**Background**

A company's robotics development group builds walking test platforms for its own laboratories and for partner universities. Its researchers work on walking, balance and handling in rooms made for people, and wheeled machines can't give them that. They need a bipedal humanoid robot with two arms, two hands and a head. The group will build and service 20 a year itself.

**Goals**

- 28 driven axes in the body and 11 joints in each hand.
- Carry 3 kg in each hand, at any position of the arm.
- Reach at least 600 mm from shoulder to fingertips.
- Run for 2 hours on a charge, with walking and handling mixed.
- Let the researchers move the legs by hand and feel the ground through the leg drives.

**Constraints**

- No taller than 1.7 m standing. No wider than 650 mm with the arms down, for 700 mm doors.
- No more than 70 kg with battery.
- 44.4 V nominal supply, to suit the group's chargers.
- Dry indoor rooms with level floors, 10 to 30 °C.
- Emergency stop to ISO 13850, category 1, from a button on the body and by radio. With the power off, the arms must not swing down.
- It hangs from the laboratory gantry while software is tried out: two upright slings from a spreader bar, on M8 eye bolts to DIN 580.
- Any one joint drive can be exchanged without cutting or soldering cables on the robot.
- Parts and outside work should cost at most 60,000 euros a robot, with one-off tooling of at most 15,000 euros in all.

---

**Where the 28 axes go, and what they carry**

A foot needs six axes to stand anywhere at any attitude. An arm with seven can move its elbow while the hand stays put. That makes 26, and the last two turn and nod the head. A waist would have to take axes from the limbs, so there is none.

I budget 54 kg. With 3 kg in each hand, 60 kg or 589 N stands on one foot. Three cases size the legs:

- **Hip roll.** The hips are 224 mm apart, so the weight acts 112 mm inward: 589 × 0.112 = 66 N m, held for as long as one foot stands alone. Closer hips would need less, but thighs 160 mm wide leave only 64 mm between them for turning.
- **Knee.** With 129 N m at peak, one leg carries 589 N on a lever of 219 mm. On a 315 mm thigh that is a lean of 44 degrees.
- **Ankle.** The sole ends 150 mm ahead of the ankle. Standing on the toe takes 589 × 0.15 = 88 N m.

The arm's worst case is straight out. The load lies 570 mm from the shoulder: 29.4 × 0.57 = 17 N m. The arm itself, about 4.8 kg centred near 0.21 m, adds 10.

**Four sizes of one joint drive**

One drive size for all joints would put a leg motor in the forearm. A separate design for each joint would mean a dozen sets of housings. I make one hollow-shaft module in four sizes, 24 in all, from bought motor kits, gear sets and bearings in turned 7075 housings. Complete actuators would save work, but 24 of them would take most of the cost target.

The legs must be easy to move by hand. A 100:1 strain wave gear would multiply rotor inertia 11 times as much as 30:1 (100² / 30²). The leg module therefore has a two-stage planetary set: 2.4 N m × 30, less 8%, gives 66 N m rated, and the driver limits it to 129.

The arms need stiffness and compactness more, so they get strain wave gears: 28 N m rated against the 27 above. A 0.6 N m brake on the rotor holds 60 N m at the output and keeps shoulder and elbow up when the power goes.

**Hips that nest, shoulders that stay inside the door**

Three drives of about 100 mm can't share one hip centre. Roll lies behind the pelvis, yaw stands in a cradle on the roll axis, and pitch lies 145 mm lower in the thigh. The pitch drive sits between two cheeks. One cheek alone would hang the leg from a single bearing. The second carries a stub in a 25 mm bearing and closes the frame.

At the shoulder, a pitch drive outside the torso plate would add 77 mm a side. The robot is 561 mm wide, so that would make 715 and miss the 650 limit. The drive lies inside the plate instead.

The height limit would allow longer legs, but knee torque grows with the thigh. The robot stands 1,524 mm tall.

**Keeping the knee and ankle light**

A drive on the knee axis is simplest, but it is 114 mm across and would lie where the calf folds to 140 degrees. I put it 137 mm from the hip pitch axis and turn the knee through a rod between a crank and a lever of equal length. Its share of the leg's swing inertia falls to (137 / 315)² = 0.19.

The price is force. At both ends of the knee's range the rod acts on only 15.4 mm: 129 / 0.0154 = 8.4 kN. It pulls 21 mm outside the nearer bearing's middle, which bends the 20 mm shaft with 176 N m, or 225 MPa. Crank, lever and pins are therefore 42CrMo4. Lever and shaft are one piece, and roller bearings carry them. With the torque of 129 N m the shaft sees 266 MPa, and its fatigue life at the pressed bearing ring and the pin hole has to be worked out before release.

One ankle drive peaks at 46 N m, half of what the toe needs. Two in the shank work the heel together for pitch and against each other for roll: 92 N m at peak in pitch. The cranks rise 12 degrees at rest, so that they swing about equally far up and down over −20 to 45 degrees.

**A thin wrist and a hand with six motors**

Two more drives of 50 mm at the wrist would be bulky and far out. Two ball screw actuators in the forearm move the hand in the same way as the ankle drives move the foot. With the wrist straight they give 2 × 150 N × 18 mm = 5.4 N m in flexion and 3.9 in deviation, and the load asks for 29.4 × 0.08 = 2.4.

Six gear motors move 11 joints, because each outer joint follows its knuckle by a tendon. A handle hooked in four fingers loads each with 7.4 N on at most 38 mm, or 0.28 N m of the 0.4 rated.

**Frame and covers for twenty a year**

Castings would need patterns for 40 pieces of a kind a year. Links are milled from 7075, and the torso mostly from flat 6061 plates that need little clamping. Inner corners get radii for ordinary cutters.

There are 43 different nylon covers and hand pieces. Even at 3,000 euros a mould, moulding would cost 129,000 against a tooling limit of 15,000. They are sintered from PA12 instead, mostly 2.5 mm thick, and painted. Powder printing also gives screw posts and undercuts without slides. Dry rooms allow open fan slots in the back.

The top plate has two solid lugs for the eye bolts. They lean outward 45 degrees, so that upright slings pass the head while it faces forward.

**Power, cables and the stop**

The battery holds 44.4 V × 16 Ah = 710 Wh. Two hours allow 355 W, of which two computers may take 80.

A cable with power and CAN runs down each leg from drive to drive. Each arm has two, one for the shoulder's drives and one for those beyond. In the hollow shafts they are loose cores, which can twist. Leads are potted into each driver board, and a plug pair between neighbouring drives lets one be exchanged.

Button and radio act on a two-channel safety relay. The computers get 1.5 s to crouch, and then the contactor opens.

**Order of building**

Drives are closed and tested on the bench. Then come pelvis and hip drives, torso frame and electrics. Torso covers and head follow, then the legs, their thigh covers and the arms. Most covers are held by screws, so a drive can be reached later. The battery leaves through the belly opening.

**Check against the brief**

The changes asked for below are not in the model yet, and hold up its release.

- **Axes and hand joints:** met, 28 and 11.
- **3 kg a hand:** missed in one corner. The shoulder needs 27 of its 28 N m. But with the wrist bent 58 degrees and the load pulling sideways, the actuators give 2 × 150 N × 13 mm × cos 58° = 2.1 N m, and 29.4 × 0.074 = 2.2 is needed, so they run over their continuous rating. A slanting pull asks both torques of one actuator, √((2.4 / 5.4)² + (2.2 / 3.9)²) = 0.72 of its rating with the wrist straight. Bent 30 degrees in flexion and in deviation at once, it would be at least 0.72 / cos² 30° = 0.96, with too little left for the hand itself. With 3 kg, the controller lets the two bends add up to no more than 30 degrees, where 0.72 / cos 30° = 0.83 leaves a sixth. The full range needs stronger actuators, unless the group agrees to this limit, which it hasn't yet. The weight of arm and hand and the printed fingers are to be tested.
- **Reach:** met, 674 mm.
- **Two hours:** to be tested against 355 W.
- **Legs moved by hand:** to be tested with the drives on, because shorted windings resist. The gearing is chosen for it. The ground is felt through the motor currents, which each driver board measures; how light a touch gets through the gears' friction is to be tested too.
- **Height and width:** met, 1,524 and 561 mm.
- **Mass:** met on the 54 kg budget. The sum of the pieces may come nearer 60, still to be weighed.
- **Supply:** met, 44.4 V.
- **Indoor use:** met for dry rooms. Heat at 30 °C is to be tested.
- **Stop:** provided for shoulders and elbows, which are braked, and to be tested. But if the one contactor welds, the drives stay live. Whether it reaches performance level c, the least that ISO 13850 allows, has to be worked out; if not, a second must go in series. Missed at forearm twist and wrist, which have no brakes, so a hand may tip its load. Forearm twist needs a brake that closes without power, and the shoulder has only 1 N m to spare for its weight. The wrist actuators have no length to spare for brakes, and need self-locking screws in place of ball screws, still with at least 150 N. At about 30% efficiency, 20 W would push that at only 20 × 0.3 / 150 = 0.04 m/s, or some 120 degrees a second in flexion. Whether that is fast enough has to be worked out.
- **Lifting:** met only with limits. The two M8 seats carry the robot, about 33 kg each against about 95 for such an eye bolt at 45 degrees, but the head touches the slings beyond about 15 degrees of yaw, and so does an arm raised straight up. While it hangs, the drives' own boards keep neck yaw within 12 degrees, and shoulder pitch and roll within 45. The controller can't change this setting, because its software is then on trial. The limits are to be tested at low speed first.
- **Drive exchange:** met by plugs in arms and legs, missed at the two neck drives, whose leads to the lights have no plug, and at the wrists, where both actuators share one plug with the hand. The lights' leads and each actuator need plugs of their own, for which neck and cuff must find room. It isn't shown for the finger motors, which are glued in: they need clamped seats and plugs at the hand board, or the group must be asked to take a whole hand as the spare.
- **Cost:** not costed. Parts, outside work and tooling must be priced against the 60,000 and 15,000 euros before release. Shared modules, bought gear sets, flat plates and printed covers serve it.

The weak spots are my own trades:

- At 60 kg with both hands loaded, hip roll needs 66 × 9.81 × 0.112 = 73 N m on one foot, over its continuous rating. Standing on the toe would then take 66 × 9.81 × 0.15 = 97 N m, over the ankle's peak of 92. The controller sets the other foot down before a hip or ankle motor overheats, and keeps the weight less than 92 / (66 × 9.81) = 0.14 m ahead of the ankle, or nearer while the ankle also holds roll.
- Ankle pitch and roll share their torque, and the controller shrinks roll to 5 degrees in the last 10 of pitch.
- The controller also avoids hip pitch over 97 degrees near zero yaw, and wrist flexion beyond −34 at full deviation. It keeps the hands off the thighs too, which a hanging arm would strike long before the end of its 15 degrees of inward roll.
- The legs have no brakes, so the robot must crouch before the supply opens. If supply or software fails first, the leg drives must short their windings by themselves, so that it sinks slowly. That is to be tested in slings first. In mid-step it can still tip over, so when it walks free, people must stay 2 m away, beyond its shoulder height and reach together (1.19 + 0.67 m), and stop it by radio.
- The leads at the left knee and the neck have only 2 to 3 mm to spare and must not be cut shorter.

design.py (build123d, millimetres) builds the pieces and their assembly, and ends with product, the parts list, where each made piece names the folder of its shop programs. Its other words: bodies: what moves as one, the first standing still; joins: how the copies of a body hold; joints: a tree, each at 0 in the pose drawn; loops: pins that close a linkage; couples: gears, screws, belts and cables; springs: their two ends; cables: drawn only; order: each copy with the way it comes from, and how far; show: about six seconds of the product at work; yearly: how many are made in a year; spec: the ratings, loads, sizes and flows of such a product; drives: what moves each axis; tools: tool points with their payload; balances: it walks, flies, swims or balances. Part 1 of 5:

FILE: design.py
"""Every link is drawn in its own frame as it is when the robot stands with hanging arms: z up, y back, x to the robot's left."""

import math
from contextlib import contextmanager
from dataclasses import dataclass, replace
from functools import cache
from itertools import accumulate

from build123d import *


# ---------------------------------------------------------------- Skeleton
HIP_X = 112  # hip roll axes from the middle; the torso's origin lies between them
HIP_DROP = 145  # hip roll axis to hip pitch axis
THIGH = 315
SHANK = 300
ANKLE_HEIGHT = 62
SPINE_Y = 25  # shoulders, neck and torso frame lie this far behind the hips
SHOULDER_X, SHOULDER_Z = 223, 365
UPPER_ARM = 230
FOREARM = 260
NECK_PITCH_Z = 552
HEAD_Z = 612

LEFT, RIGHT = 1, -1
STANCE_KNEE = 36
POSE = {
    LEFT: dict(hip_roll=-0.5, hip_yaw=-3, hip_pitch=31, shoulder_pitch=-45, shoulder_roll=8, elbow=79, wrist_deviation=-6, thumb_turn=72),
    RIGHT: dict(hip_roll=1.5, hip_yaw=-4, hip_pitch=3, shoulder_pitch=90, shoulder_roll=90, elbow=50, wrist_deviation=10, thumb_turn=4),
}
BEND = {"finger": 21, "thumb": -27}  # at the knuckles of both hands

# Ranges from the upright stance; flexion, abduction and toe-out are positive. The shells end the elbow's and the cuff the wrist's
RANGE = {
    "hip roll": (-10, 30), "hip yaw": (-40, 40), "hip pitch": (-20, 100), "knee": (0, 140), "ankle pitch": (-20, 45), "ankle roll": (-30, 30),
    "shoulder pitch": (-157, 157), "shoulder roll": (-15, 190), "arm twist": (-160, 160), "elbow": (-60, 110),
    "forearm twist": (-160, 160), "wrist flexion": (-43, 58), "wrist deviation": (-30, 30), "neck yaw": (-60, 60), "neck pitch": (-25, 25),
    "finger": (0, 80), "thumb turn": (0, 80), "thumb": (-60, 0),
}

# ---------------------------------------------------------------- General sizes
WALL = 2.5  # printed shells
SEAM = 0.4  # between two shells
INSERT_PLAY = 0.2  # each side of what is bonded into a printed recess
LIGHT_PLAY = 0.1  # each side of a diffuser
LEAD_IN = 0.4  # chamfer of bores and spigots
BOND = 0.05  # play of a bonded seat
PRESS = 0.02  # interference of a pressed seat
RING_PRESS = 0.01  # of a bearing's ring: N7 in a housing, k5 on a shaft
SMALL_RING_PRESS = 0.006  # k5 on a shaft of 10 mm or less
PILOT_PLAY = 0.04
DOWEL_PLAY = 0.02  # in the piece that slides onto a dowel
BOSS_D = 10
FAR = 400  # reaches through any piece
PITCH = {2.5: 0.45, 3: 0.5, 4: 0.7, 5: 0.8, 6: 1, 8: 1.25}
CLEARANCE = {2.5: 2.9, 2.9: 3.4, 3: 3.4, 4: 4.5, 5: 5.5}
TAP_DRILL = {2.5: 2.05, 3: 2.5, 4: 3.3, 5: 4.2, 6: 5, 8: 6.8}
HEAD_D = {2.5: 4.5, 3: 5.5, 4: 7, 5: 8.5}
COUNTERBORE = {2.5: 5, 2.9: 6.5, 3: 6.5, 4: 7.5, 5: 9.5}
KEY = {2.5: 2, 3: 2.5, 4: 3, 5: 4}
SCREW_LENGTHS = (5, 6, 8, 10, 12, 16, 20, 25, 30, 35, 40, 45, 50)
BEARINGS = {"688": (8, 16, 5, 10.6), "6801": (12, 21, 5, 14.9), "6803": (17, 26, 5, 19.9), "6804": (20, 32, 7, 23.8), "6805": (25, 37, 7, 28.8), "NJ204": (20, 47, 14, 29.7)}  # bore, outside, width, inner ring
RIBS = {"NJ204": (26.5, 2.5)}  # of a roller bearing's inner ring: its track, and the width of the rib that holds the rollers' ends

X, Y, Z = Vector(1, 0, 0), Vector(0, 1, 0), Vector(0, 0, 1)
SKETCH = {"x": (Plane.YZ, X), "y": (Plane.XZ, Y), "z": (Plane.XY, Z)}
CUT, KEEP = Mode.SUBTRACT, Mode.INTERSECT
BASE = (Align.CENTER, Align.CENTER, Align.MIN)


# ---------------------------------------------------------------- Sketches and features
def sin(angle):
    return math.sin(math.radians(angle))


def cos(angle):
    return math.cos(math.radians(angle))


def aim(origin, z_dir, y_dir=None):
    """A place whose z points along z_dir."""
    z_dir = Vector(z_dir).normalized()
    y_dir = Vector(y_dir) if y_dir is not None else Z if abs(z_dir.Z) < 0.9 else Y
    return Plane(origin, x_dir=y_dir.cross(z_dir), z_dir=z_dir).location


def bolt_circle(diameter, count):
    return [Pos(-diameter / 2 * sin(a), diameter / 2 * cos(a)) for a in ((k + 0.5) * 360 / count for k in range(count))]


def outline(*corners):
    """A face through corners (u, v) or (u, v, radius)."""
    points, runs = [Vector(c[0], c[1]) for c in corners], []
    for k, corner in enumerate(corners):
        p = points[k]
        if len(corner) == 2 or not corner[2]:
            runs.append((p,))
            continue
        a, b = (points[k - 1] - p).normalized(), (points[(k + 1) % len(points)] - p).normalized()
        half, r = a.get_angle(b) / 2, corner[2]
        runs.append((p + a * (r * cos(half) / sin(half)), p + (a + b).normalized() * (r / sin(half) - r), p + b * (r * cos(half) / sin(half))))
    return joined(runs)


def joined(runs):
    edges = []
    for run, after in zip(runs, runs[1:] + runs[:1]):
        if len(run) == 3:
            edges.append(Edge.make_three_point_arc(*run))
        if (after[0] - run[-1]).length > 1e-6:
            edges.append(Edge.make_line(run[-1], after[0]))
    face = Face(Wire(edges))
    return face if face.normal_at().Z > 0 else -face


def belt(*circles):
    """The face inside a belt laid anticlockwise round circles (u, v, radius); it runs behind those of negative radius."""
    normals = []
    for (u, v, r), (s, t, q) in zip(circles, circles[1:] + circles[:1]):
        normals.append(math.degrees(math.atan2(t - v, s - u) - math.acos((r - q) / math.hypot(s - u, t - v))))
    runs = []
    for k, (u, v, r) in enumerate(circles):
        turn = (normals[k] - normals[k - 1]) % 360 - 360 * (r < 0)
        runs.append(tuple(Vector(u + r * cos(a), v + r * sin(a)) for a in ([normals[k - 1] + turn * f for f in (0, 0.5, 1)] if r else [0])))
    return joined(runs)


def rect(u0, u1, v0, v1, r=0):
    return outline((u0, v0, r), (u1, v0, r), (u1, v1, r), (u0, v1, r))


def disc(u, v, r):
    return Face(Wire.make_circle(r, Plane((u, v, 0))))


def hexagon(across):
    return outline(*((across / 2 / cos(30) * cos(a), across / 2 / cos(30) * sin(a)) for a in range(0, 360, 60)))


def both_sides(*half):
    """A face that is symmetric about u = 0, from the corners on its +u side."""
    return outline(*half, *((-c[0], *c[1:]) for c in reversed(half) if c[0]))


def prism(axis, start, end, face):
    """The face swept along an axis; it is drawn in (y, z) for x, (x, z) for y and (x, y) for z."""
    plane, way = SKETCH[axis]
    return Solid.extrude((plane * face).translate(way * start), way * (end - start))


def slab(axis, start, end, *faces, mode=Mode.ADD):
    plane, way = SKETCH[axis]
    extrude([(plane * face).translate(way * start) for face in faces], amount=abs(end - start), dir=way * math.copysign(1, end - start), mode=mode)


def turned(profile, mode=Mode.ADD):
    """Revolves the corners (diameter, z) about z."""
    revolve(Plane.XZ * outline(*((d / 2, z) for d, z in profile)), axis=Axis.Z, mode=mode)


def ring(bore, outside, z0, z1):
    return [(bore, z0), (outside, z0), (outside, z1), (bore, z1)]


def chamfered(profile):
    """The profile with a lead-in at each corner that is marked by a third item."""
    out = []
    for k, (d, z, *marked) in enumerate(profile):
        if not marked:
            out.append((d, z))
            continue
        for other in (profile[k - 1], profile[(k + 1) % len(profile)]):
            way = Vector((other[0] - d) / 2, other[1] - z).normalized() * LEAD_IN
            out.append((d + 2 * way.X, z + way.Y))
    return out


def bore(places, *steps):
    """Cuts a stepped hole at each place; steps are (diameter, z) along its wall."""
    tool = Solid.revolve(Plane.XZ * outline((0, steps[0][1]), *((d / 2, z) for d, z in steps), (0, steps[-1][1])), 360, Axis.Z)
    add([tool.moved(place) for place in places], mode=CUT)


def hole(places, d, z0, z1):
    bore(places, (d, z0), (d, z1))


def seat(places, d, z0, z1):
    """A fitting bore from its mouth at z0 to z1, with a lead-in."""
    bore(places, (d + 2 * LEAD_IN, z0), (d, z0 + math.copysign(LEAD_IN, z1 - z0)), (d, z1))


def tap(places, d, depth):
    """Blind threads that go down from each place, with the drill's run-on."""
    bore(places, (d, 0), (d, -depth), (TAP_DRILL[d], -depth), (TAP_DRILL[d], -depth - 2 * PITCH[d]))


@dataclass
class Fixing:
    """A set of screws. Each place lies on the joint face, with z toward the head. Cap screws are class 12.9; all threads in metal get medium thread locker."""

    d: float
    places: list
    grip: float
    thread: float
    standard: str = "ISO4762"

    @property
    def screw(self):
        if self.standard == "TAPPING":
            return f"TAPPING 2.9x{max(n for n in (9.5, 13, 16, 19, 22) if n <= self.grip + self.thread - 0.5)}"
        return f"{self.standard} M{self.d}x{max(n for n in SCREW_LENGTHS if n <= self.grip + self.thread - 1.5 * PITCH[self.d] + 1e-6)}"

    def __add__(self, other):
        return replace(self, places=self.places + other.places)

    def at(self, *places):
        return replace(self, places=[a * b for a in places for b in self.places])

    def clear(self, top=0):
        """Clearance holes, counterbored up to top."""
        d, wide = CLEARANCE[self.d], COUNTERBORE[self.d]
        if self.standard == "ISO10642":
            bore(self.places, (d, 0), (d, self.grip - (2.24 * self.d - d) / 2), (2.24 * self.d, self.grip))
        else:
            bore(self.places, (d, 0), (d, self.grip), *([(wide, self.grip), (wide, top)] if top else []))

    def tapped(self, through=0):
        if through:
            hole(self.places, self.d, 0, -through)
        elif self.standard == "TAPPING":
            hole(self.places, 2.3, 0, -self.thread)
        else:
            tap(self.places, self.d, self.thread)

    def bosses(self, length=60):
        return [Solid.make_cylinder(BOSS_D / 2, abs(length), Plane.XY.offset(min(length, 0))).moved(place) for place in self.places]


def screws(d, way, points, grip, thread, standard="ISO4762"):
    return Fixing(d, [aim(p, way) for p in points], grip, thread, standard)


def shell_screws(way, *points, grip=3):
    return screws(3, way, points, grip, 6, "ISO7380")


def both_ways(fixing):
    return replace(fixing, places=fixing.places + [sided(place, RIGHT) for place in fixing.places])


def sided(place, side):
    """A left limb's place as it is on that side."""
    if side == LEFT:
        return place
    plane = Plane(place)
    return aim(*(Vector(-v.X, v.Y, v.Z) for v in (plane.origin, plane.z_dir, plane.y_dir)))


def mirrored(shape, about=Plane.YZ):
    with BuildPart() as twin:
        add(shape)
        mirror(about=about, mode=Mode.REPLACE)
    return twin.part


# ---------------------------------------------------------------- Lofted skins
def row(z, across, front, back, fullness, flat=0):
    """One section of a skin. across: half width, or (from, to). fullness: 2 an ellipse, 4 nearly square. flat: share of the width that is flat in front."""
    return (z, *(across if isinstance(across, tuple) else (-across, across)), front, back, fullness, flat)


def evened(rows, count):
    """Rows at even steps, on curves that pass through the given ones and never overshoot them."""
    steps = [math.hypot(b[0] - a[0], max(abs(v - u) for u, v in zip(a[1:5], b[1:5]))) for a, b in zip(rows, rows[1:])]
    rates = [[(v - u) / h for u, v in zip(a, b)] for a, b, h in zip(rows, rows[1:], steps)]
    slopes = [rates[0], *([2 * p * q / (p + q) if p * q > 0 else 0 for p, q in zip(a, b)] for a, b in zip(rates, rates[1:])), rates[-1]]
    starts, out = [0, *accumulate(steps)], []
    for i in range(count):
        s = i * starts[-1] / (count - 1)
        k = max(j for j in range(len(steps)) if starts[j] <= s)
        t, h = (s - starts[k]) / steps[k], steps[k]
        out.append([(1 + 2 * t) * (1 - t) ** 2 * a + t * (1 - t) ** 2 * h * p + t * t * (3 - 2 * t) * b + t * t * (t - 1) * h * q for a, b, p, q in zip(rows[k], rows[k + 1], slopes[k], slopes[k + 1])])
    return out


def section(z, x0, x1, front, back, fullness, flat, count=32, crease=24):
    points, cut = [], (1 - max(flat, 0) ** fullness) ** (1 / fullness)
    for k in range(count):
        u, v = sin((k + 0.5) * 360 / count), cos((k + 0.5) * 360 / count)
        r = (abs(u) ** fullness + abs(v) ** fullness) ** (-1 / fullness)
        u, v = u * r, v * r
        if v < 0 and flat > 0.05:
            v *= ((1 + cut**-crease) / (1 + (-v / cut) ** crease)) ** (1 / crease)
        points.append(Vector((x0 + x1 + u * (x1 - x0)) / 2, (front + back + v * (back - front)) / 2, z))
    return points


@cache
def skin(rows, inset=0.0, count=18):
    """The closed, smooth solid through rows along z; with inset, the one that lies that far inside it."""
    rings = [section(*r) for r in evened(rows, count)]
    if inset:
        normal = lambda i, k: (rings[i][(k + 1) % len(rings[i])] - rings[i][k - 1]).cross(rings[min(i + 1, count - 1)][k] - rings[max(i - 1, 0)][k]).normalized()
        rings = [[p + normal(i, k) * inset for k, p in enumerate(points)] for i, points in enumerate(rings)]
        for end, z in ((0, rows[0][0] + inset), (-1, rows[-1][0] - inset)):
            rings[end] = [Vector(p.X, p.Y, z) for p in rings[end]]
    return Solid.make_loft([Wire([Edge.make_spline(points, periodic=True, parameters=list(range(len(points) + 1)))]) for points in rings])


def hollow(room, *keep):
    """Takes a shell's room out of the part, all but its bosses and inner walls."""
    add(room.cut(*keep), mode=CUT)


def beyond(place, start=0):
    """All that lies beyond a plane."""
    return prism("z", start, FAR, rect(-FAR, FAR, -FAR, FAR)).moved(place)


def part_of(whole, axis, start, end, face=None):
    with BuildPart() as piece:
        add(whole)
        slab(axis, start, end, face or rect(-2 * FAR, 2 * FAR, -2 * FAR, 2 * FAR), mode=KEEP)
    return piece.part


# ---------------------------------------------------------------- Standard parts
def make_screw(name):
    standard, size = name.split()
    d, length = map(float, size.lstrip("M").split("x"))
    with BuildPart() as screw:
        shank = [(d, 0), (d, 0.12 * d - length), (0.76 * d, -length), (0, -length)]
        head = {
            "ISO4762": lambda: [(0, d), (HEAD_D[d], d), (HEAD_D[d], 0), *shank],
            "ISO7380": lambda: [(0, 0.55 * d), (d, 0.55 * d), (1.6 * d, 0.3 * d), (1.9 * d, 0), *shank],
            "ISO10642": lambda: [(0, 0), (2.24 * d, 0), (d, -0.62 * d), *shank[1:]],
            "TAPPING": lambda: [(0, 2.4), (3.6, 2.4), (5.5, 1.3), (5.5, 0), (d, 0), (d, 2.3 - length), (0.6, -length), (0, -length)],
        }[standard]()
        turned(head)
        with BuildSketch(Plane.XY.offset(head[0][1])):
            RegularPolygon((KEY[d] if standard == "ISO4762" else 0.63 * d) / 2, 6, major_radius=False)
        extrude(amount=-0.4 * d, mode=CUT)
    return screw.part


def revolved(profile):
    with BuildPart() as piece:
        turned(profile)
    return piece.part


def make_bearing_inner(size):
    d, _, width, shoulder = BEARINGS[size]
    if size in RIBS:
        track, rib = RIBS[size]
        return revolved([(d, 0), (track, 0), (track, width - rib), (shoulder, width - rib), (shoulder, width), (d, width)])
    return revolved(ring(d, shoulder, 0, width))


def make_bearing_outer(size):
    """With its balls or rollers."""
    _, outside, width, shoulder = BEARINGS[size]
    if size in RIBS:
        track, rib = RIBS[size]
        return revolved([(track + 0.1, 0), (outside, 0), (outside, width), (shoulder + 0.1, width), (shoulder + 0.1, width - rib), (track + 0.1, width - rib)])
    return revolved(ring(shoulder + 0.1, outside, 0, width))


BUSH_FLANGE = (18, 1)  # of a flanged bush for a 10 mm pin
THRUST = BUSH_FLANGE[1] + 0.03  # from a bushed cheek to the face that runs on the flange


def make_bush(d, length):
    return revolved(ring(d + 0.04, d + 2.03, 0, length))


def make_flanged_bush(d, length):
    """The flange stands on z = 0."""
    outside, thick = BUSH_FLANGE
    return revolved([(d + 0.04, thick - length), (d + 2.03, thick - length), (d + 2.03, 0), (outside, 0), (outside, thick), (d + 0.04, thick)])


GROMMET = (5, 8, 1.5, 12, 2)  # cable, hole, wall, flange and its thickness


def make_grommet():
    cable_d, hole_d, wall, flange, thick = GROMMET
    return revolved([(cable_d, -wall - thick), (flange, -wall - thick), (flange, -wall), (hole_d + 0.2, -wall), (hole_d + 0.2, 0), (flange, 0), (flange, thick), (cable_d, thick)])


def grommet_boss(place, inward):
    return Solid.make_cylinder(GROMMET[3] / 2 + 3, 20, Plane.XY.offset(-inward)).moved(place)


def grommet_hole(place):
    _, hole_d, wall, flange, _ = GROMMET
    bore([place], (flange + 2, -8), (flange + 2, -wall), (hole_d, -wall), (hole_d, 0), (flange + 2, 0), (flange + 2, 20))


def make_dowel(d, length):
    return revolved([(0, 0), (0.8 * d, 0), (d, 0.1 * d), (d, length - 0.1 * d), (0.8 * d, length), (0, length)])


# ---------------------------------------------------------------- Joint drives
# Four sizes of one hollow-shaft module. z is the axis, the mounting face is z = 0, the output points to +z and the leads leave at +y
# The strain wave sets have the ring, bolt circle, length and ratings of short-cup sizes 20 and 14; their output bosses are tapped to order
# The planetary sets have two stages of three planets in one ring of 120 teeth. Leg: module 0.6, suns of 30 and 24 teeth, 5 x 6 = 30. Ankle: module 0.4, suns of 24, 6 x 6 = 36.
# Rated torques of the planetary sets are the motors' times the ratio, less 8%; the drivers limit the peaks to what the reducers bear.
CAP = 3  # bearing cap: flange, and the pilot nose in front of it
BEARING_FRONT = -2
BULKHEAD = 8
SPIGOT = 1.5  # of the cover, in the motor housing
BOARD = 1.6
CLAMP_DISC = 2
FLAT = 0.5  # depth of the two flats that drive a reducer or a brake disc
END_FLOAT = 0.2  # each side of the rear rotor bearing; the front one locates the shaft
JOURNAL_PLAY = 0.02  # in the rear one, which slides on with the cover and is held by retaining compound: no force passes through its balls
SQUEEZE = 0.2  # of a seal's lip and rim
CARRIER_FACE = -5  # a planet carrier's hub reaches this far into the roller bearing, which centres it
GEAR_GAP = 0.25  # beside the planets
DOWEL_PROUD = 4  # of the output's two dowels, into the link
DIAMOND_LAND, DIAMOND_PLAY = 1.5, 0.06  # a leg drive's two have diamond ends in the planet carrier: the width of the lands, and the play across them
SLEEVE_PLAY = 0.2  # of the cable sleeve in the cover, which is its rear bearing
PHASE_PINS, THERMISTOR_PINS, BRAKE_PINS = (200, 270, 340), 235, 305  # degrees round the axis; they enter sockets in the board as the cover goes on
SIGNAL_PIN, SIGNAL_PITCH, SOCKET_PLAY = 0.6, 2, 0.2
PIN_POINT = 0.5  # of the terminals: it finds a socket that is 0.3 off
CLOCKING_PIN, KEY_LENGTH, GUIDE_LENGTH = 2.5, 6, 12  # dowels: keys through the housing's wall for stator and brake, a guide through cover, board and housing, and a peg opposite it for the board
KEY_PROUD = 1  # into the keyway
NIP = 0.03  # the flange is faced so much short of the roller bearing's measured width: the output screws clamp the inner ring
ENCODER_RING = 3.5  # on the rotor shaft, across its wall
ENCODER_HEIGHT, ENCODER_GAP = 4, 0.6  # of that ring; its gap to the board, and to the chip that stands beside its rim
READ_HEAD, READ_GAP, OUTPUT_MAGNET = 1.5, 0.5, 2  # the output encoder behind the cover, along the axis
READ_LEAD_ANGLE, READ_LEAD_HOLE, READ_LEAD_PITCH, READ_LEAD_DRILL = 45, 2.5, 1, 0.4  # its four cores pass the cover, and are soldered into the board
BRAKE_HUB, BRAKE_FLOAT = 18, 0.1  # across the hexagon, and the disc's play on it


@dataclass(frozen=True)
class Drive:
    name: str
    front_d: float
    front: tuple  # bolt circle, count, screw, thread depth
    roller: tuple  # crossed roller bearing: bore, outside, width, rollers' circle, roller
    flange_d: float
    seal_d: float
    nose_d: float
    out: float  # output face
    output: tuple  # bolt circle, count, screw, thread depth
    pilot_d: float
    bore_d: float  # of the rotor shaft, for the sleeve
    ratio: int
    cup: float  # depth of the flexspline's cup; 0 for a planetary set
    gear: tuple  # pitch diameter and width of the ring
    input_d: float
    bearing: str
    motor: tuple  # outside, stack, over the windings, air gap diameter, air gap, rotor bore, bare rim, slots
    brake: float  # its length
    shell_d: float
    rear_d: float
    rear: tuple  # bolt circle, count, screw, thread depth
    cover: float
    boss: tuple  # diameter and height of the cover's pilot
    boot: tuple  # the potting round the chain's leads, where they are soldered into the board's tongue: width, length, depth
    rated: float
    peak: float
    stages: tuple  # of a planetary set, from the motor on: the sun's pitch diameter and the width
    dowel: tuple  # at the output: circle, diameter, length
    pins: tuple  # the windings' terminals: circle and diameter

    register_d = property(lambda m: math.ceil(m.gear[0] + 2) if m.cup else m.roller[1] - 4)
    cup_boss = property(lambda m: m.output[2] + 1)
    roller_back = property(lambda m: BEARING_FRONT - m.roller[2])
    gear_front = property(lambda m: m.roller_back - (CLAMP_DISC + m.cup if m.cup else 2))
    gear_back = property(lambda m: m.gear_front - m.gear[1])
    motor_front = property(lambda m: m.gear_back - BULKHEAD)
    winding = property(lambda m: (m.motor[2] - m.motor[1]) / 2)
    stack_front = property(lambda m: m.motor_front - 1 - m.winding)
    stack_back = property(lambda m: m.stack_front - m.motor[1])
    motor_back = property(lambda m: m.stack_back - m.winding - 1)
    board_z = property(lambda m: m.motor_back - (m.brake + 2 if m.brake else 0) - 4)
    housing_end = property(lambda m: m.board_z - SPIGOT)
    back = property(lambda m: m.housing_end - m.cover)
    shoulder_d = property(lambda m: BEARINGS[m.bearing][0] + 2.5)
    sleeve_d = property(lambda m: m.bore_d - 1)
    boot_r = property(lambda m: m.rear_d / 2 + 0.5 + m.boot[2] / 2)
    output_face = property(lambda m: m.roller_back - CLAMP_DISC if m.cup else CARRIER_FACE)
    flange_face = property(lambda m: (m.roller_back if m.cup else CARRIER_FACE) + NIP)
    input_front = property(lambda m: m.gear_front - 0.5 if m.cup else m.gear_back - 1 + m.stages[0][1])
    dowels = property(lambda m: [Pos(0, way * m.dowel[0] / 2) for way in (1, -1)])
    boss_end = property(lambda m: m.back - m.boss[1])
    sleeve_end = property(lambda m: m.boss_end - READ_HEAD - READ_GAP - OUTPUT_MAGNET)
    boss_wall = property(lambda m: (BEARINGS[m.bearing][1] + m.boss[0]) / 4)  # radius of its middle
    read_lead = property(lambda m: Pos(m.boss_wall * cos(READ_LEAD_ANGLE), m.boss_wall * sin(READ_LEAD_ANGLE)))
    peg = property(lambda m: Pos(0, -m.boss_wall, m.board_z + BOARD - KEY_LENGTH))
    stator_key = property(lambda m: aim((0, m.motor[0] / 2 - KEY_PROUD, (m.stack_front + m.stack_back) / 2), Y))
    brake_key = property(lambda m: aim((0, m.motor[0] / 2 - KEY_PROUD, m.motor_back - 4.5), Y))
    closed = property(lambda m: m is not SMALL)  # has screws of its own for when the link's are out

    def closing_screws(self):
        return Fixing(3, [Pos(0, way * self.front[0] / 2, -CAP) for way in (1, -1) if self.closed], CAP, 9 - CAP - self.gear_back, "ISO10642")

    def guide(self):
        """In the board's tongue. It enters the housing before the rear bearing meets its journal, and 4 mm before the terminals meet their sockets."""
        x, r = self.boot[0] / 2 - 3.5, (self.motor[0] + self.rear_d) / 4
        return Pos(-x, math.sqrt(r * r - x * x), self.back)

    def read_pads(self):
        return [self.read_lead * Pos(x * READ_LEAD_PITCH / 2, y * READ_LEAD_PITCH / 2) for x in (1, -1) for y in (1, -1)]

    def terminals(self, angle, count=1):
        return [Rot(0, 0, angle) * Pos(self.pins[0] / 2, (k - (count - 1) / 2) * SIGNAL_PITCH) for k in range(count)]

    def front_screws(self, grip):
        pcd, count, d, thread = self.front
        return Fixing(d, bolt_circle(pcd, count), grip, thread - self.gear_back)

    def output_screws(self, grip):
        pcd, count, d, thread = self.output
        return Fixing(d, [Pos(0, 0, self.out) * p for p in bolt_circle(pcd, count)], grip, self.out - self.output_face + thread)

    def rear_screws(self, grip):
        pcd, count, d, thread = self.rear
        return Fixing(d, [Pos(0, 0, self.back) * p * Rot(180, 0, 0) for p in bolt_circle(pcd, count)], grip, self.cover + thread)


LEG = Drive("Leg", 98, (89, 6, 4, 9.1), (50, 80, 13, 64.3, 4.9), 58, 66, 72, 9, (40, 6, 5, 12), 26, 10, 30, 0, (72, 15), 14, "6803",
            (100, 15, 27, 75, 0.6, 62, 2.5, 24), 0, 105, 114, (107, 6, 4, 8.2), 3, (36, 4), (32, 10, 8), 66, 129, ((18, 3.5), (14.4, 9.5)), (40, 5, 28), (88, 2.4))
ANKLE = Drive("Ankle", 70, (62, 6, 3, 7), (30, 55, 10, 42.1, 3.8), 38, 44, 48, 7, (22, 6, 4, 9.1), 12, 3, 36, 0, (48, 13), 6, "6801",
              (60, 10, 19, 43, 0.6, 33, 1.8, 18), 0, 70, 70, (65, 3, 2.5, 6.5), 2.5, (31, 2.5), (18, 7, 5), 16.5, 46, ((9.6, 3), (9.6, 8)), (24, 3, 24), (53, 1))
ARM = replace(ANKLE, name="Arm", front=(62, 6, 3, 8), output=(22, 6, 4, 6.1), bore_d=7, ratio=100, cup=8, gear=(50.8, 6), input_d=10, motor=(50, 14, 22, 35, 0.6, 26, 1.6, 18),
              brake=7, shell_d=62, rear_d=62, rear=(56, 6, 3, 8.5), boss=(31, 4), rated=28, peak=57, stages=(), dowel=(24, 3, 30), pins=(45.5, 1))
SMALL = Drive("Small", 50, (44, 6, 3, 8), (20, 36, 8, 27.7, 3), 24, 30, 33, 4, (14, 4, 3, 5), 8, 5, 100, 6.5, (35.6, 4.5), 7, "688",
              (40, 8, 15.2, 25.5, 0.4, 17, 1.5, 12), 0, 50, 50, (45, 4, 2.5, 7), 2, (26, 4), (16, 6, 5), 5.4, 11, (), (14, 3, 24), (34, 0.8))
RING_GRIP = 2  # of a link's mounting ring, under the screw heads
ARM_HUB, SHOULDER_HUB = 4, 9  # of a link under the heads of an arm drive's output screws
FINE_BORE = 4  # under this a bore is only drilled and deburred


def mounting_ring(m, place, thick):
    """Pilot bore and counterbored holes in a link that holds the drive by its front."""
    seat([place], m.nose_d, 0, thick)
    m.front_screws(RING_GRIP).at(place).clear(thick)


def output_hub(m, place, grip, top=0, pocket=0, pilot=0):
    """Pilot bore, dowel holes and screw holes in the link that the drive turns; the heads are sunk from top, each by itself or all in one pocket."""
    seat([place], m.pilot_d, m.out, m.out + (pilot or top or grip))
    hole([place * p for p in m.dowels], m.dowel[1] + DOWEL_PLAY, m.out, m.out + (top or grip))
    m.output_screws(grip).at(place).clear(0 if pocket else top)
    if pocket:
        hole([place], pocket, m.out + grip, m.out + top)


def rear_mount(m, place, grip):
    """Pilot bore and holes in a link that holds the drive by its cover."""
    seat([place], m.boss[0], m.back, m.back - grip)
    m.rear_screws(grip).at(place).clear()


def cap_profile(m):
    """Its lip is faced to the measured width of the roller bearing, so that it grips the outer ring."""
    lip, nose = m.roller[3] + 3, m.nose_d - PILOT_PLAY
    return chamfered([(m.front_d, -CAP), (m.front_d, 0), (nose, 0), (nose, CAP, 1), (m.seal_d, CAP, 1), (m.seal_d, -0.5), (m.flange_d + 1, -0.5),
                      (m.flange_d + 1, -1.5), (lip, -1.5), (lip, BEARING_FRONT), (m.roller[1] + PILOT_PLAY, BEARING_FRONT), (m.roller[1] + PILOT_PLAY, -CAP)])


def lead_in(d):
    """The mark for a chamfer, if a boring bar can enter."""
    return [1] * (d >= FINE_BORE)


def flange_profile(m):
    """The roller bearing's inner ring is pressed onto its seat, and a flexspline onto its spigot; both are turned in one chucking."""
    pilot, way, seat_d, face = m.pilot_d - PILOT_PLAY, m.sleeve_d + BOND, m.roller[0] + RING_PRESS, m.flange_face
    end = m.output_face - 3 if m.cup else face
    spigot = [(m.pilot_d + PRESS, end, 1), (m.pilot_d + PRESS, face)] if m.cup else []
    return chamfered([(seat_d, face, 1), (seat_d, BEARING_FRONT), (m.flange_d, BEARING_FRONT), (m.flange_d, m.out, 1), (pilot, m.out), (pilot, m.out + 2.5, 1),
                      (way, m.out + 2.5, *lead_in(way)), (way, end, *lead_in(way)), *spigot])


def gear_housing_profile(m):
    ledge = m.roller[1] - 4
    cup_room = [(ledge, m.roller_back - CLAMP_DISC + 0.5), (m.register_d, m.roller_back - CLAMP_DISC + 0.5)] if m.cup else []
    return chamfered([(m.front_d, m.gear_front), (m.front_d, -CAP), (m.roller[1], -CAP, 1), (m.roller[1], m.roller_back), (ledge, m.roller_back), *cup_room, (m.register_d, m.gear_front, 1)])


def motor_housing_profile(m):
    seat_d, clear_d, (_, outside, width, _) = m.motor[0] + BOND, m.motor[0] - 2 * m.motor[6] + 1.2, BEARINGS[m.bearing]
    step = m.gear_back - (12 if m.shell_d < m.front_d else 5)
    flange = [(m.rear_d, m.housing_end + 12), (m.shell_d, m.housing_end + 12)] if m.rear_d > m.shell_d else []
    waist = [(m.shell_d, step), (m.front_d, step)] if m.shell_d != m.front_d else []
    return chamfered([(m.rear_d, m.housing_end), *flange, *waist, (m.front_d, m.gear_back), (m.register_d, m.gear_back, 1), (m.register_d, m.gear_back - 2),
                      (outside - 2, m.gear_back - 2), (outside - 2, m.motor_front + width), (outside - RING_PRESS, m.motor_front + width), (outside - RING_PRESS, m.motor_front, 1), (clear_d, m.motor_front),
                      (clear_d, m.stack_front), (seat_d, m.stack_front), (seat_d, m.housing_end, 1)])


def rotor_shaft_profile(m):
    bore, _, width, _ = BEARINGS[m.bearing]
    journal, hub, collar = bore + (RING_PRESS if bore > 10 else SMALL_RING_PRESS), m.motor[5] - BOND, m.stack_front + 2
    nose = (journal, m.gear_back - 1, 1) if bore - m.input_d > 1 else (journal, m.gear_back - 1.5)
    tail, shoulder = bore - JOURNAL_PLAY, m.board_z + END_FLOAT
    return chamfered([(tail, m.board_z - width, 1), (tail, shoulder), (m.shoulder_d, shoulder), (m.shoulder_d, m.stack_back - 2), (hub, m.stack_back - 2, 1), (hub, collar),
                      (hub + 3, collar), (hub + 3, collar + 1.5), (m.shoulder_d, collar + 1.5), (m.shoulder_d, m.motor_front), (journal, m.motor_front), nose,
                      (m.input_d - BOND, m.gear_back - 1), (m.input_d - BOND, m.input_front, 1), (m.bore_d, m.input_front), (m.bore_d, m.board_z - width)])


def cover_profile(m):
    pilot, (journal, outside, width, _) = m.boss[0] - PILOT_PLAY, BEARINGS[m.bearing]
    floor = m.board_z - width - END_FLOAT
    guide, land = m.sleeve_d + SLEEVE_PLAY, m.pins[0] - 3 * m.pins[1] - 1  # outside the land the cover stands back from the board's sockets
    return chamfered([(land, m.board_z), (land, m.board_z - 0.3), (m.motor[0], m.board_z - 0.3, 1), (m.motor[0], m.housing_end), (m.rear_d, m.housing_end), (m.rear_d, m.back), (pilot, m.back), (pilot, m.boss_end, 1),
                      (guide, m.boss_end, *lead_in(guide)), (guide, floor - 0.5, *lead_in(guide)), (journal + 3.5, floor - 0.5), (journal + 3.5, floor), (outside - RING_PRESS, floor), (outside - RING_PRESS, m.board_z, 1)])


def drilled(profile, pattern, more=(), d=0):
    with BuildPart() as piece:
        turned(profile)
        hole(bolt_circle(*pattern[:2]), CLEARANCE[pattern[2]], -FAR, FAR)
        if more:
            hole(more, d, -FAR, FAR)
    return piece.part


def cased(profile, m):
    """One of the rings that the front screws and the closing screws pass."""
    return drilled(profile, m.front, m.closing_screws().places, CLEARANCE[3])


def bearing_cap(m):
    with BuildPart() as cap:
        add(drilled(cap_profile(m), m.front))
        if m.closed:
            m.closing_screws().clear()
    return cap.part


def rear_cover(m):
    with BuildPart() as cover:
        add(drilled(cover_profile(m), m.rear, [m.guide(), m.peg], CLOCKING_PIN - PRESS))
        hole([m.read_lead], READ_LEAD_HOLE, -FAR, 0)
    return cover.part


def output_flange(m):
    return drilled(flange_profile(m), m.output, m.dowels, m.dowel[1] - PRESS)


def motor_housing(m):
    with BuildPart() as housing:
        turned(motor_housing_profile(m))
        front = [Pos(0, 0, m.gear_back) * p for p in bolt_circle(*m.front[:2])]
        closing = [Pos(0, 0, m.gear_back + CAP) * p for p in m.closing_screws().places]
        if m is LEG:
            hole(front, m.front[2], 0, -BULKHEAD)
            hole(closing, 3, 0, -BULKHEAD)
        else:
            tap(front, *m.front[2:])
            if m.closed:
                tap(closing, 3, 9)
        tap([Pos(0, 0, m.cover) * p for p in m.rear_screws(0).places], *m.rear[2:])
        slab("z", m.housing_end, m.board_z + BOARD + 0.5, rect(-m.boot[0] / 2 - 0.5, m.boot[0] / 2 + 0.5, 0, m.rear_d), mode=CUT)  # for the board's tongue
        hole([m.guide()], CLOCKING_PIN + DOWEL_PLAY, 0, GUIDE_LENGTH + 1.5)
        hole([m.stator_key, *[m.brake_key] * bool(m.brake)], CLOCKING_PIN - PRESS, 0, FAR)
    return housing.part


def shaft_flats(m):
    """Across flats, and from where to where: for the reducer's input, and for the brake disc."""
    return [(m.input_d - 2 * FLAT - BOND, m.gear_back - 1, m.input_front + 0.5), *[(m.shoulder_d - 2 * FLAT, m.stack_back - 2, m.board_z - 1)] * bool(m.brake)]


def beside_flats(across, reach):
    return [rect(*sorted((way * across / 2, way * reach)), -reach, reach) for way in (1, -1)]


def rotor_shaft(m):
    with BuildPart() as shaft:
        turned(rotor_shaft_profile(m))
        for across, start, end in shaft_flats(m):
            slab("z", start, end, *beside_flats(across, across), mode=CUT)
    return shaft.part


def flatted_hub(profile, bore_d):
    """A hub whose bore has the shaft's two flats."""
    ends = [z for d, z in profile if d == bore_d]
    with BuildPart() as hub:
        turned(profile)
        slab("z", min(ends), max(ends), *(face & disc(0, 0, bore_d / 2 + 0.5) for face in beside_flats(bore_d - 2 * FLAT, bore_d)))
    return hub.part


def make_leg_rotor_shaft():
    with BuildPart() as shaft:
        add(rotor_shaft(LEG))
        hole(bolt_circle((LEG.motor[5] + LEG.shoulder_d) / 2, 6), 16, -FAR, 0)
    return shaft.part


def board_outline(m):
    with BuildSketch() as shape:
        Circle(m.motor[0] / 2 - 0.5)
        add(rect(-m.boot[0] / 2, m.boot[0] / 2, 0, m.boot_r + m.boot[2] / 2, 2))
        Circle(m.shoulder_d / 2 + 1, mode=CUT)
        add([disc(place.position.X, place.position.Y, (CLOCKING_PIN + BOND) / 2) for place in (m.guide(), m.peg)], mode=CUT)
    return shape.sketch


def power_contacts(m):
    """For the leads' supply cores: pad, drill, each hole's distance from the middle, and the rows of supply and ground."""
    pad, drill, rise, legs = (3.8, 2.4, 2.1, 2) if m is LEG else (1.9, 1.2, 1.15, 1)
    return pad, drill, [(m.boot[0] - pad) / 2 - 1 - k * pad for k in range(legs)], [m.boot_r - 0.6 + way * rise for way in (-1, 1)]


def driver_board(m):
    _, drill, legs, rows = power_contacts(m)
    with BuildPart() as board:
        extrude(board_outline(m), amount=BOARD)
        hole([Pos(side * x, y) for side in (1, -1) for x in legs for y in rows], drill, 0, BOARD)
        hole([place for angle in PHASE_PINS for place in m.terminals(angle)], m.pins[1] + SOCKET_PLAY, 0, BOARD)
        hole(m.terminals(THERMISTOR_PINS, 2) + m.terminals(BRAKE_PINS, 2 * bool(m.brake)), SIGNAL_PIN + SOCKET_PLAY, 0, BOARD)
    return board.part


def make_potting(m):
    """Poured round the soldered leads when they are dressed the way that their joint needs. It bonds to the housing, so that no lead pulls on the board's tongue."""
    width, length, depth = m.boot
    with BuildPart() as boot:
        slab("z", m.board_z + BOARD, m.board_z + BOARD + length, rect(-width / 2, width / 2, m.rear_d / 4, m.boot_r + depth / 2, 2) - disc(0, 0, (m.rear_d + 2 * BOND) / 2))
    return boot.part


@dataclass(frozen=True)
class Plug:
    """A mated pair of in-line plugs in its bonded cradle, along y. The cradle stands on z = 0; its hollow fits a motor housing."""

    name: str
    body: tuple  # width, length and height when mated
    latch: float
    saddle: tuple  # width of the hollow, and the housing's diameter

    axis = property(lambda plug: CRADLE + plug.body[2] / 2)
    sag = property(lambda plug: (plug.saddle[1] - math.sqrt(plug.saddle[1] ** 2 - plug.saddle[0] ** 2)) / 2)

    def beside(self, m, socket, gap):
        """On a drive's housing, in front of the potting and in line with its lead -1, 0 or 1."""
        turn = math.degrees(math.atan2(socket * (m.boot[0] - m.boot[2]) / 2, m.boot_r))
        return Rot(0, 0, -turn) * aim((0, m.shell_d / 2 - self.sag, m.board_z + BOARD + m.boot[1] + gap + self.body[1] / 2), Y, Z)


CRADLE = 1  # its floor and walls
LEG_PLUG = Plug("Leg plug", (15.8, 41.2, 16.8), 1.2, (12, LEG.shell_d))  # two by two Powerpole 45 housings
ARM_PLUG = Plug("Arm plug", (7.4, 25, 8.3), 2.7, (5, SMALL.shell_d))  # Micro-Fit+, two by two


def make_plug(plug):
    width, length, height = plug.body
    with BuildPart() as pair:
        slab("y", -length / 2, length / 2, rect(-width / 2, width / 2, CRADLE, CRADLE + height, 0.5))
        slab("y", -length / 2 + 2, length / 2 - 2, rect(-width / 2 - CRADLE, width / 2 + CRADLE, 0, plug.axis))
        slab("y", -length / 4, length / 4, rect(-width / 4, width / 4, plug.axis, CRADLE + height + plug.latch))
        slab("y", -length, length, disc(0, plug.sag - plug.saddle[1] / 2, plug.saddle[1] / 2 + BOND), mode=CUT)
    return pair.part


def pins(m, places, d, start):
    """Pointed contact pins in insulating posts, from a part's back into the board."""
    post, tip = m.board_z + BOARD + 2, m.board_z + 0.2
    pin = revolved([(0, start), (d + 1, start), (d + 1, post), (d, post), (d, tip + PIN_POINT), (d - 0.4, tip), (0, tip)])
    add([pin.moved(place) for place in places])


def keyway(m, start, end):
    slab("z", start, end, rect(-(CLOCKING_PIN + DOWEL_PLAY) / 2, (CLOCKING_PIN + DOWEL_PLAY) / 2, m.motor[0] / 2 - KEY_PROUD - 0.2, FAR), mode=CUT)


def make_roller_inner(m):
    bore_d, _, width, circle, roller = m.roller
    middle, h = m.roller_back + width / 2, 0.7 * roller
    return revolved([(bore_d, m.roller_back), (circle - 0.5, m.roller_back), (circle - 0.5, middle - h), (circle + 2 * h - 0.4, middle), (circle - 0.5, middle + h), (circle - 0.5, BEARING_FRONT), (bore_d, BEARING_FRONT)])


def make_roller_outer(m):
    _, outside, width, circle, roller = m.roller
    middle, h = m.roller_back + width / 2, 0.7 * roller
    return revolved([(outside, m.roller_back), (outside, BEARING_FRONT), (circle - 0.4, BEARING_FRONT), (circle - 0.4, middle + h + 0.05), (circle + 2 * h - 0.25, middle), (circle - 0.4, middle - h - 0.05), (circle - 0.4, m.roller_back)])


def make_seal(m):
    rim, lip = m.seal_d + SQUEEZE, m.flange_d - 2 * SQUEEZE
    return revolved([(rim, -0.5), (rim, 2.5), (m.flange_d + 1, 2.5), (lip, 1), (lip, 0.2), (m.flange_d + 1.5, 0.2), (m.flange_d + 2.5, 1.5), (m.seal_d - 2, 1.5), (m.seal_d - 2, -0.5)])


def make_gear_ring(m):
    """Ring gear or circular spline, with a register on each face; the teeth are drawn smooth."""
    register = m.register_d - PILOT_PLAY
    return cased([(m.gear[0] + 0.1, m.gear_back - 1), (register, m.gear_back - 1), (register, m.gear_back), (m.front_d, m.gear_back), (m.front_d, m.gear_front),
                    (register, m.gear_front), (register, m.gear_front + 1), (m.gear[0] + 0.1, m.gear_front + 1)], m)


def planets(m, sun, front, width, carrier, less=0.1):
    """Three planets on pins that stand in the carrier."""
    places = [place.position for place in bolt_circle((m.gear[0] + sun) / 2, 3)]
    slab("z", front, front - width, *(disc(p.X, p.Y, (m.gear[0] - sun) / 4 - less / 2) for p in places))
    slab("z", carrier, front, *(disc(p.X, p.Y, m.gear[0] / 18) for p in places))


def make_planet_carrier(m):
    """The output screws end in its hub, in front of the planets."""
    (first_sun, first_width), (sun, width) = m.stages
    front, room = m.gear_front - 2 * GEAR_GAP, 0.6 * m.output[0] + m.bore_d / 2
    plate = (front - width - GEAR_GAP, m.input_front + GEAR_GAP)
    with BuildPart() as carrier:
        turned([(room, CARRIER_FACE), (m.roller[0] + RING_PRESS, CARRIER_FACE), (m.roller[0] + RING_PRESS, m.roller_back), (m.flange_d, m.roller_back), (m.flange_d, m.gear_front), (m.bore_d, m.gear_front), (m.bore_d, m.roller_back), (room, m.roller_back)])
        hole(bolt_circle(*m.output[:2]), m.output[2], CARRIER_FACE, m.gear_front)
        hole(m.dowels, m.dowel[1] - PRESS, CARRIER_FACE, m.out + DOWEL_PROUD - m.dowel[2])
        planets(m, sun, front, width, m.gear_front)
        turned([(m.bore_d, front), (sun + 0.5, front), (sun + 0.5, plate[0]), (0.75 * m.gear[0], plate[0]), (0.75 * m.gear[0], plate[1]), (m.bore_d, plate[1])])
        planets(m, first_sun, m.input_front, first_width, plate[1])
    return carrier.part


def make_diamond_pin(m):
    """The shank is pressed into the flange. The roller bearing centres the carrier, so the end in it bears only round the axis, on two lands at +x and -x."""
    _, d, length = m.dowel
    across, end = d - PRESS - DIAMOND_PLAY, length - (m.out + DOWEL_PROUD - m.output_face) + LEAD_IN
    tip = math.sqrt(across**2 - DIAMOND_LAND**2) / 2 + DIAMOND_LAND * cos(30)
    ridge = tip * sin(30) / cos(30)
    with BuildPart() as pin:
        turned(chamfered([(0, 0), (across, 0, 1), (across, end), (d, end + LEAD_IN), (d, length, 1), (0, length)]))
        slab("z", 0, end, disc(0, 0, d) - both_sides((0, -ridge), (tip, 0), (0, ridge)), mode=CUT)
    return pin.part


def make_flexspline(m):
    d, top, boss = m.gear[0] - 0.2, m.output_face, m.dowel[0] + m.dowel[1] + 3
    with BuildPart() as cup:
        turned([(m.pilot_d, top), (boss, top), (boss, top - 0.4), (d - 1.6, top - 0.4), (d, top - 1.2), (d, m.gear_back), (d - 1.2, m.gear_back), (d - 1.2, top - 1.5),
                (d - 2.2, top - 1), (boss, top - 1), (boss, top - m.cup_boss), (m.pilot_d, top - m.cup_boss)])
        hole(bolt_circle(*m.output[:2]), m.output[2], -FAR, 0)
        hole(m.dowels, m.dowel[1] - PRESS, -FAR, 0)
    return cup.part


def make_gear_input(m):
    """Sun or wave generator."""
    front, back = m.input_front, m.gear_back - 1
    if not m.cup:
        return flatted_hub(ring(m.input_d, m.stages[0][0], back, front), m.input_d)
    d = m.gear[0] - 1.5
    return flatted_hub([(m.input_d, back), (m.input_d + 6, back), (m.input_d + 6, back + 2.5), (d - 9, back + 2.5), (d - 9, back + 1.2), (d, back + 1.2), (d, front), (m.input_d, front)], m.input_d)


def make_stator(m):
    outside, stack, _, gap_d, *_, slots = m.motor
    with BuildPart() as iron:
        turned(ring(gap_d, outside, m.stack_back, m.stack_front))
        with Locations((0, 0, m.stack_back)), PolarLocations(gap_d / 2, slots):
            Box(2.4, 1.2, stack, align=BASE, mode=CUT)
        keyway(m, m.stack_back, m.stack_front)
    return iron.part

def make_windings(m):
    outer, inner = m.motor[0] - 2 * m.motor[6], m.motor[3] + 2.6
    with BuildPart() as coils:
        for z, h in ((m.stack_front, m.winding), (m.stack_back, -m.winding)):
            turned([(inner, z), (outer, z), (outer, z + 0.7 * h), (outer - m.winding * 0.6, z + h), (inner + m.winding * 0.6, z + h), (inner, z + 0.7 * h)])
        pins(m, [place for angle in PHASE_PINS for place in m.terminals(angle)], m.pins[1], m.stack_back - m.winding / 2)
        pins(m, m.terminals(THERMISTOR_PINS, 2), SIGNAL_PIN, m.stack_back - m.winding / 2)
    return coils.part


def make_rotor(m):
    return revolved(ring(m.motor[5], m.motor[3] - 2 * m.motor[4], m.stack_back - 2, m.stack_front + 2))


def make_encoder_ring(m):
    foot = m.board_z + BOARD + ENCODER_GAP
    return revolved(ring(m.shoulder_d + BOND, m.shoulder_d + 2 * ENCODER_RING, foot, foot + ENCODER_HEIGHT))


def make_sleeve(m):
    """Bonded in the flange, it shuts the grease in, keeps leads off the spinning shaft and the links' edges, and turns the output encoder's magnet behind the cover."""
    ahead = {"Arm": 10, "Small": 6}.get(m.name, 2.5)
    return revolved(ring(m.sleeve_d - 0.8, m.sleeve_d, m.sleeve_end, m.out + ahead))


def make_output_encoder(m):
    return revolved(ring(m.sleeve_d + 2, m.boss[0] - 2, m.boss_end - READ_HEAD, m.boss_end))


def make_output_magnet(m):
    return revolved(ring(m.sleeve_d + BOND, m.sleeve_d + 10, m.sleeve_end, m.sleeve_end + OUTPUT_MAGNET))


BRAKE_SPACER = ring(ARM.pins[0] + ARM.pins[1] + 1.3, ARM.motor[0], ARM.motor_back, ARM.stack_back)


def make_brake_spacer():
    """Seats the brake on the stator's bare rim."""
    return revolved(BRAKE_SPACER)


def make_brake_body():
    """The motor's terminals pass through the notches in its rim, outside the disc."""
    front, back = ARM.motor_back, ARM.motor_back - ARM.brake + 0.5
    with BuildPart() as body:
        turned([(ARM.motor[0], front), (ARM.motor[0], back), (24, back), (24, front - 2.6), (42, front - 2.6), (42, front - 1.2), (24, front - 1.2), (24, front)])
        slab("z", back, front, *(Rot(0, 0, angle) * rect(21.4, FAR, -half, half, 1) for angles, half in ((PHASE_PINS, 2), ([THERMISTOR_PINS], 2.6)) for angle in angles), mode=CUT)
        keyway(ARM, back, front)
        pins(ARM, ARM.terminals(BRAKE_PINS, 2), SIGNAL_PIN, back)
    return body.part


def make_brake_hub():
    ends, bore_d = (ARM.motor_back - 4, ARM.stack_back - 2), ARM.shoulder_d + BOND
    with BuildPart() as hub:
        add(flatted_hub(ring(bore_d, 1.2 * BRAKE_HUB, *ends), bore_d))
        slab("z", *ends, hexagon(BRAKE_HUB), mode=KEEP)
    return hub.part


def make_brake_disc():
    """It floats on the hub, and finds its own place between the brake's faces."""
    with BuildPart() as plate:
        slab("z", ARM.motor_back - 2.55, ARM.motor_back - 1.25, disc(0, 0, 20.5) - hexagon(BRAKE_HUB + BRAKE_FLOAT))
    return plate.part


def clamp_disc(m):
    """Grips the roller bearing's inner ring between flexspline and output flange."""
    return drilled(ring(m.pilot_d + 0.4, m.flange_d, m.roller_back - CLAMP_DISC, m.roller_back), m.output, m.dowels, m.dowel[1] + 0.4)


def make_leg_cap():
    return bearing_cap(LEG)


def make_arm_cap():
    return bearing_cap(ARM)


def make_small_cap():
    return bearing_cap(SMALL)


def make_leg_flange():
    return output_flange(LEG)


def make_ankle_flange():
    return output_flange(ANKLE)


def make_arm_flange():
    return output_flange(ARM)


def make_small_flange():
    return output_flange(SMALL)


def make_arm_clamp_disc():
    return clamp_disc(ARM)


def make_small_clamp_disc():
    return clamp_disc(SMALL)


def make_leg_gear_housing():
    return cased(gear_housing_profile(LEG), LEG)


def make_leg_motor_housing():
    return motor_housing(LEG)


def make_leg_cover():
    return rear_cover(LEG)


def make_leg_driver_board():
    return driver_board(LEG)


def make_ankle_gear_housing():
    return cased(gear_housing_profile(ANKLE), ANKLE)


def make_ankle_motor_housing():
    return motor_housing(ANKLE)


def make_ankle_rotor_shaft():
    return rotor_shaft(ANKLE)


def make_ankle_cover():
    return rear_cover(ANKLE)


def make_ankle_driver_board():
    return driver_board(ANKLE)


def make_arm_gear_housing():
    return cased(gear_housing_profile(ARM), ARM)


def make_arm_motor_housing():
    return motor_housing(ARM)


def make_arm_rotor_shaft():
    return rotor_shaft(ARM)


def make_arm_cover():
    return rear_cover(ARM)


def make_arm_driver_board():
    return driver_board(ARM)


def make_small_gear_housing():
    return cased(gear_housing_profile(SMALL), SMALL)


def make_small_motor_housing():
    return motor_housing(SMALL)


def make_small_rotor_shaft():
    return rotor_shaft(SMALL)


def make_small_cover():
    return rear_cover(SMALL)


def make_small_driver_board():
    return driver_board(SMALL)


# ---------------------------------------------------------------- Torso frame and pelvis
PLATE = 8
SUNK = 3.5  # what is left of a plate under a sunk screw head
DECK_Z = 85  # underside
DECK_TOP = DECK_Z + PLATE
PELVIS_Y = 68  # front of the plate that carries the hip roll drives
SIDE_X = 136  # inner face of the side plates
SIDE_HALF = 50
TOP_Z = 412  # underside of the top plate
BULKHEAD_Y = (SPINE_Y - PLATE / 2, SPINE_Y + PLATE / 2)
BULKHEAD_TOP = 322
HANGER_Y = (-78, -68)
PELVIS_OUTLINE = ((116, -72, 30), (160, -66, 30), (200, -4, 24), (160, DECK_Z, 6))

ROLL_SEAT = aim((HIP_X, PELVIS_Y + PLATE, 0), -Y, Z)
SHOULDER_SEAT = aim((SIDE_X, SPINE_Y, SHOULDER_Z), X, -Z)
NECK_YAW_SEAT = aim((0, SPINE_Y, TOP_Z + PLATE - SMALL.back), Z, Y)

# The fixings of the frame and of what it carries
DECK_TO_PELVIS = both_ways(screws(4, Z, [(x, PELVIS_Y + PLATE / 2, DECK_Z) for x in (28, 76, 124)], PLATE, 10))
DECK_TO_SIDE = screws(4, -Z, [(SIDE_X + PLATE / 2, SPINE_Y + y, DECK_TOP) for y in (-28, 0, 28)], PLATE, 10)
TOP_TO_SIDE = screws(4, Z, [(SIDE_X + PLATE / 2, SPINE_Y + y, TOP_Z) for y in (-34, 34)], SUNK, 10)
SIDE_TO_BULKHEAD = screws(4, X, [(SIDE_X, SPINE_Y, z) for z in (115, 200, 280)], SUNK, 10)
DECK_TO_HANGER = screws(4, Z, [(HIP_X + x, sum(HANGER_Y) / 2, DECK_Z) for x in (-6, 6)], SUNK, 10)
CHEST_SCREWS = shell_screws(X, *((SIDE_X + PLATE, SPINE_Y - 34, z) for z in (135, 168)))
BACK_SCREWS = shell_screws(X, *((SIDE_X + PLATE, SPINE_Y + 34, z) for z in (135, 168)))
PANEL_SCREWS = shell_screws(X, *((SIDE_X + PLATE, SPINE_Y, z) for z in (232, 308)))
PELVIS_COVER_SCREWS = both_ways(shell_screws(Y, (45, PELVIS_Y + PLATE, -58), (45, PELVIS_Y + PLATE, 62), (184, PELVIS_Y + PLATE, -4)))
APRON_SCREWS = both_ways(shell_screws(-Z, (15, -57, DECK_Z)))
HIP_CAP_SCREWS = shell_screws(-Y, (HIP_X, HANGER_Y[0], 48), (HIP_X, HANGER_Y[0], 66))
NECK_COVER_SCREWS = both_ways(shell_screws(Z, (56, SPINE_Y, TOP_Z + PLATE)))

# Bought units in the torso: size, middle of the face that they are screwed by, and their screws
BATTERY = (150, 87, 207)  # it tilts out through the belly panel's opening, foot first
BATTERY_VOLTS = 44.4  # twelve cells in series, for drives of the 48 V class
BATTERY_AT = Pos(0, -26.5, DECK_TOP)
BATTERY_SCREWS = screws(5, -Z, [(x, y, 0) for x in (-36, 36) for y in (-24, 24)], PLATE, 10)
BELLY_SCREWS = both_ways(shell_screws(-Y, (42, BATTERY_AT.position.Y - BATTERY[1] / 2, 208)))
DECK_UNITS = {"Contactor": Pos(106, -14, DECK_TOP), "Precharger": Pos(102, -52, DECK_TOP), "Converter": Pos(-106, -14, DECK_TOP), "Safety relay": Pos(-102, -54, DECK_TOP), "Inertial unit": Pos(0, 100, DECK_TOP)}
UNIT_SCREWS = screws(3, -Z, [(x, 0, 0) for x in (-13, 13)], PLATE, 6)
COMPUTER = (110, 100, 46)
COMPUTERS_AT = [aim((x, BULKHEAD_Y[1], 264), Y, Z) for x in (-64, 64)]
COMPUTER_SCREWS = screws(3, -Z, [(x, y, 0) for x in (-46, 46) for y in (-42, 42)], 4.5, 6.5)
CHOPPER_AT = aim((-112, BULKHEAD_Y[0], 244), -Y, -Z)
CHOPPER_SCREWS = screws(3, -Z, [(14, y, 0) for y in (-18, 18)], PLATE, 6)
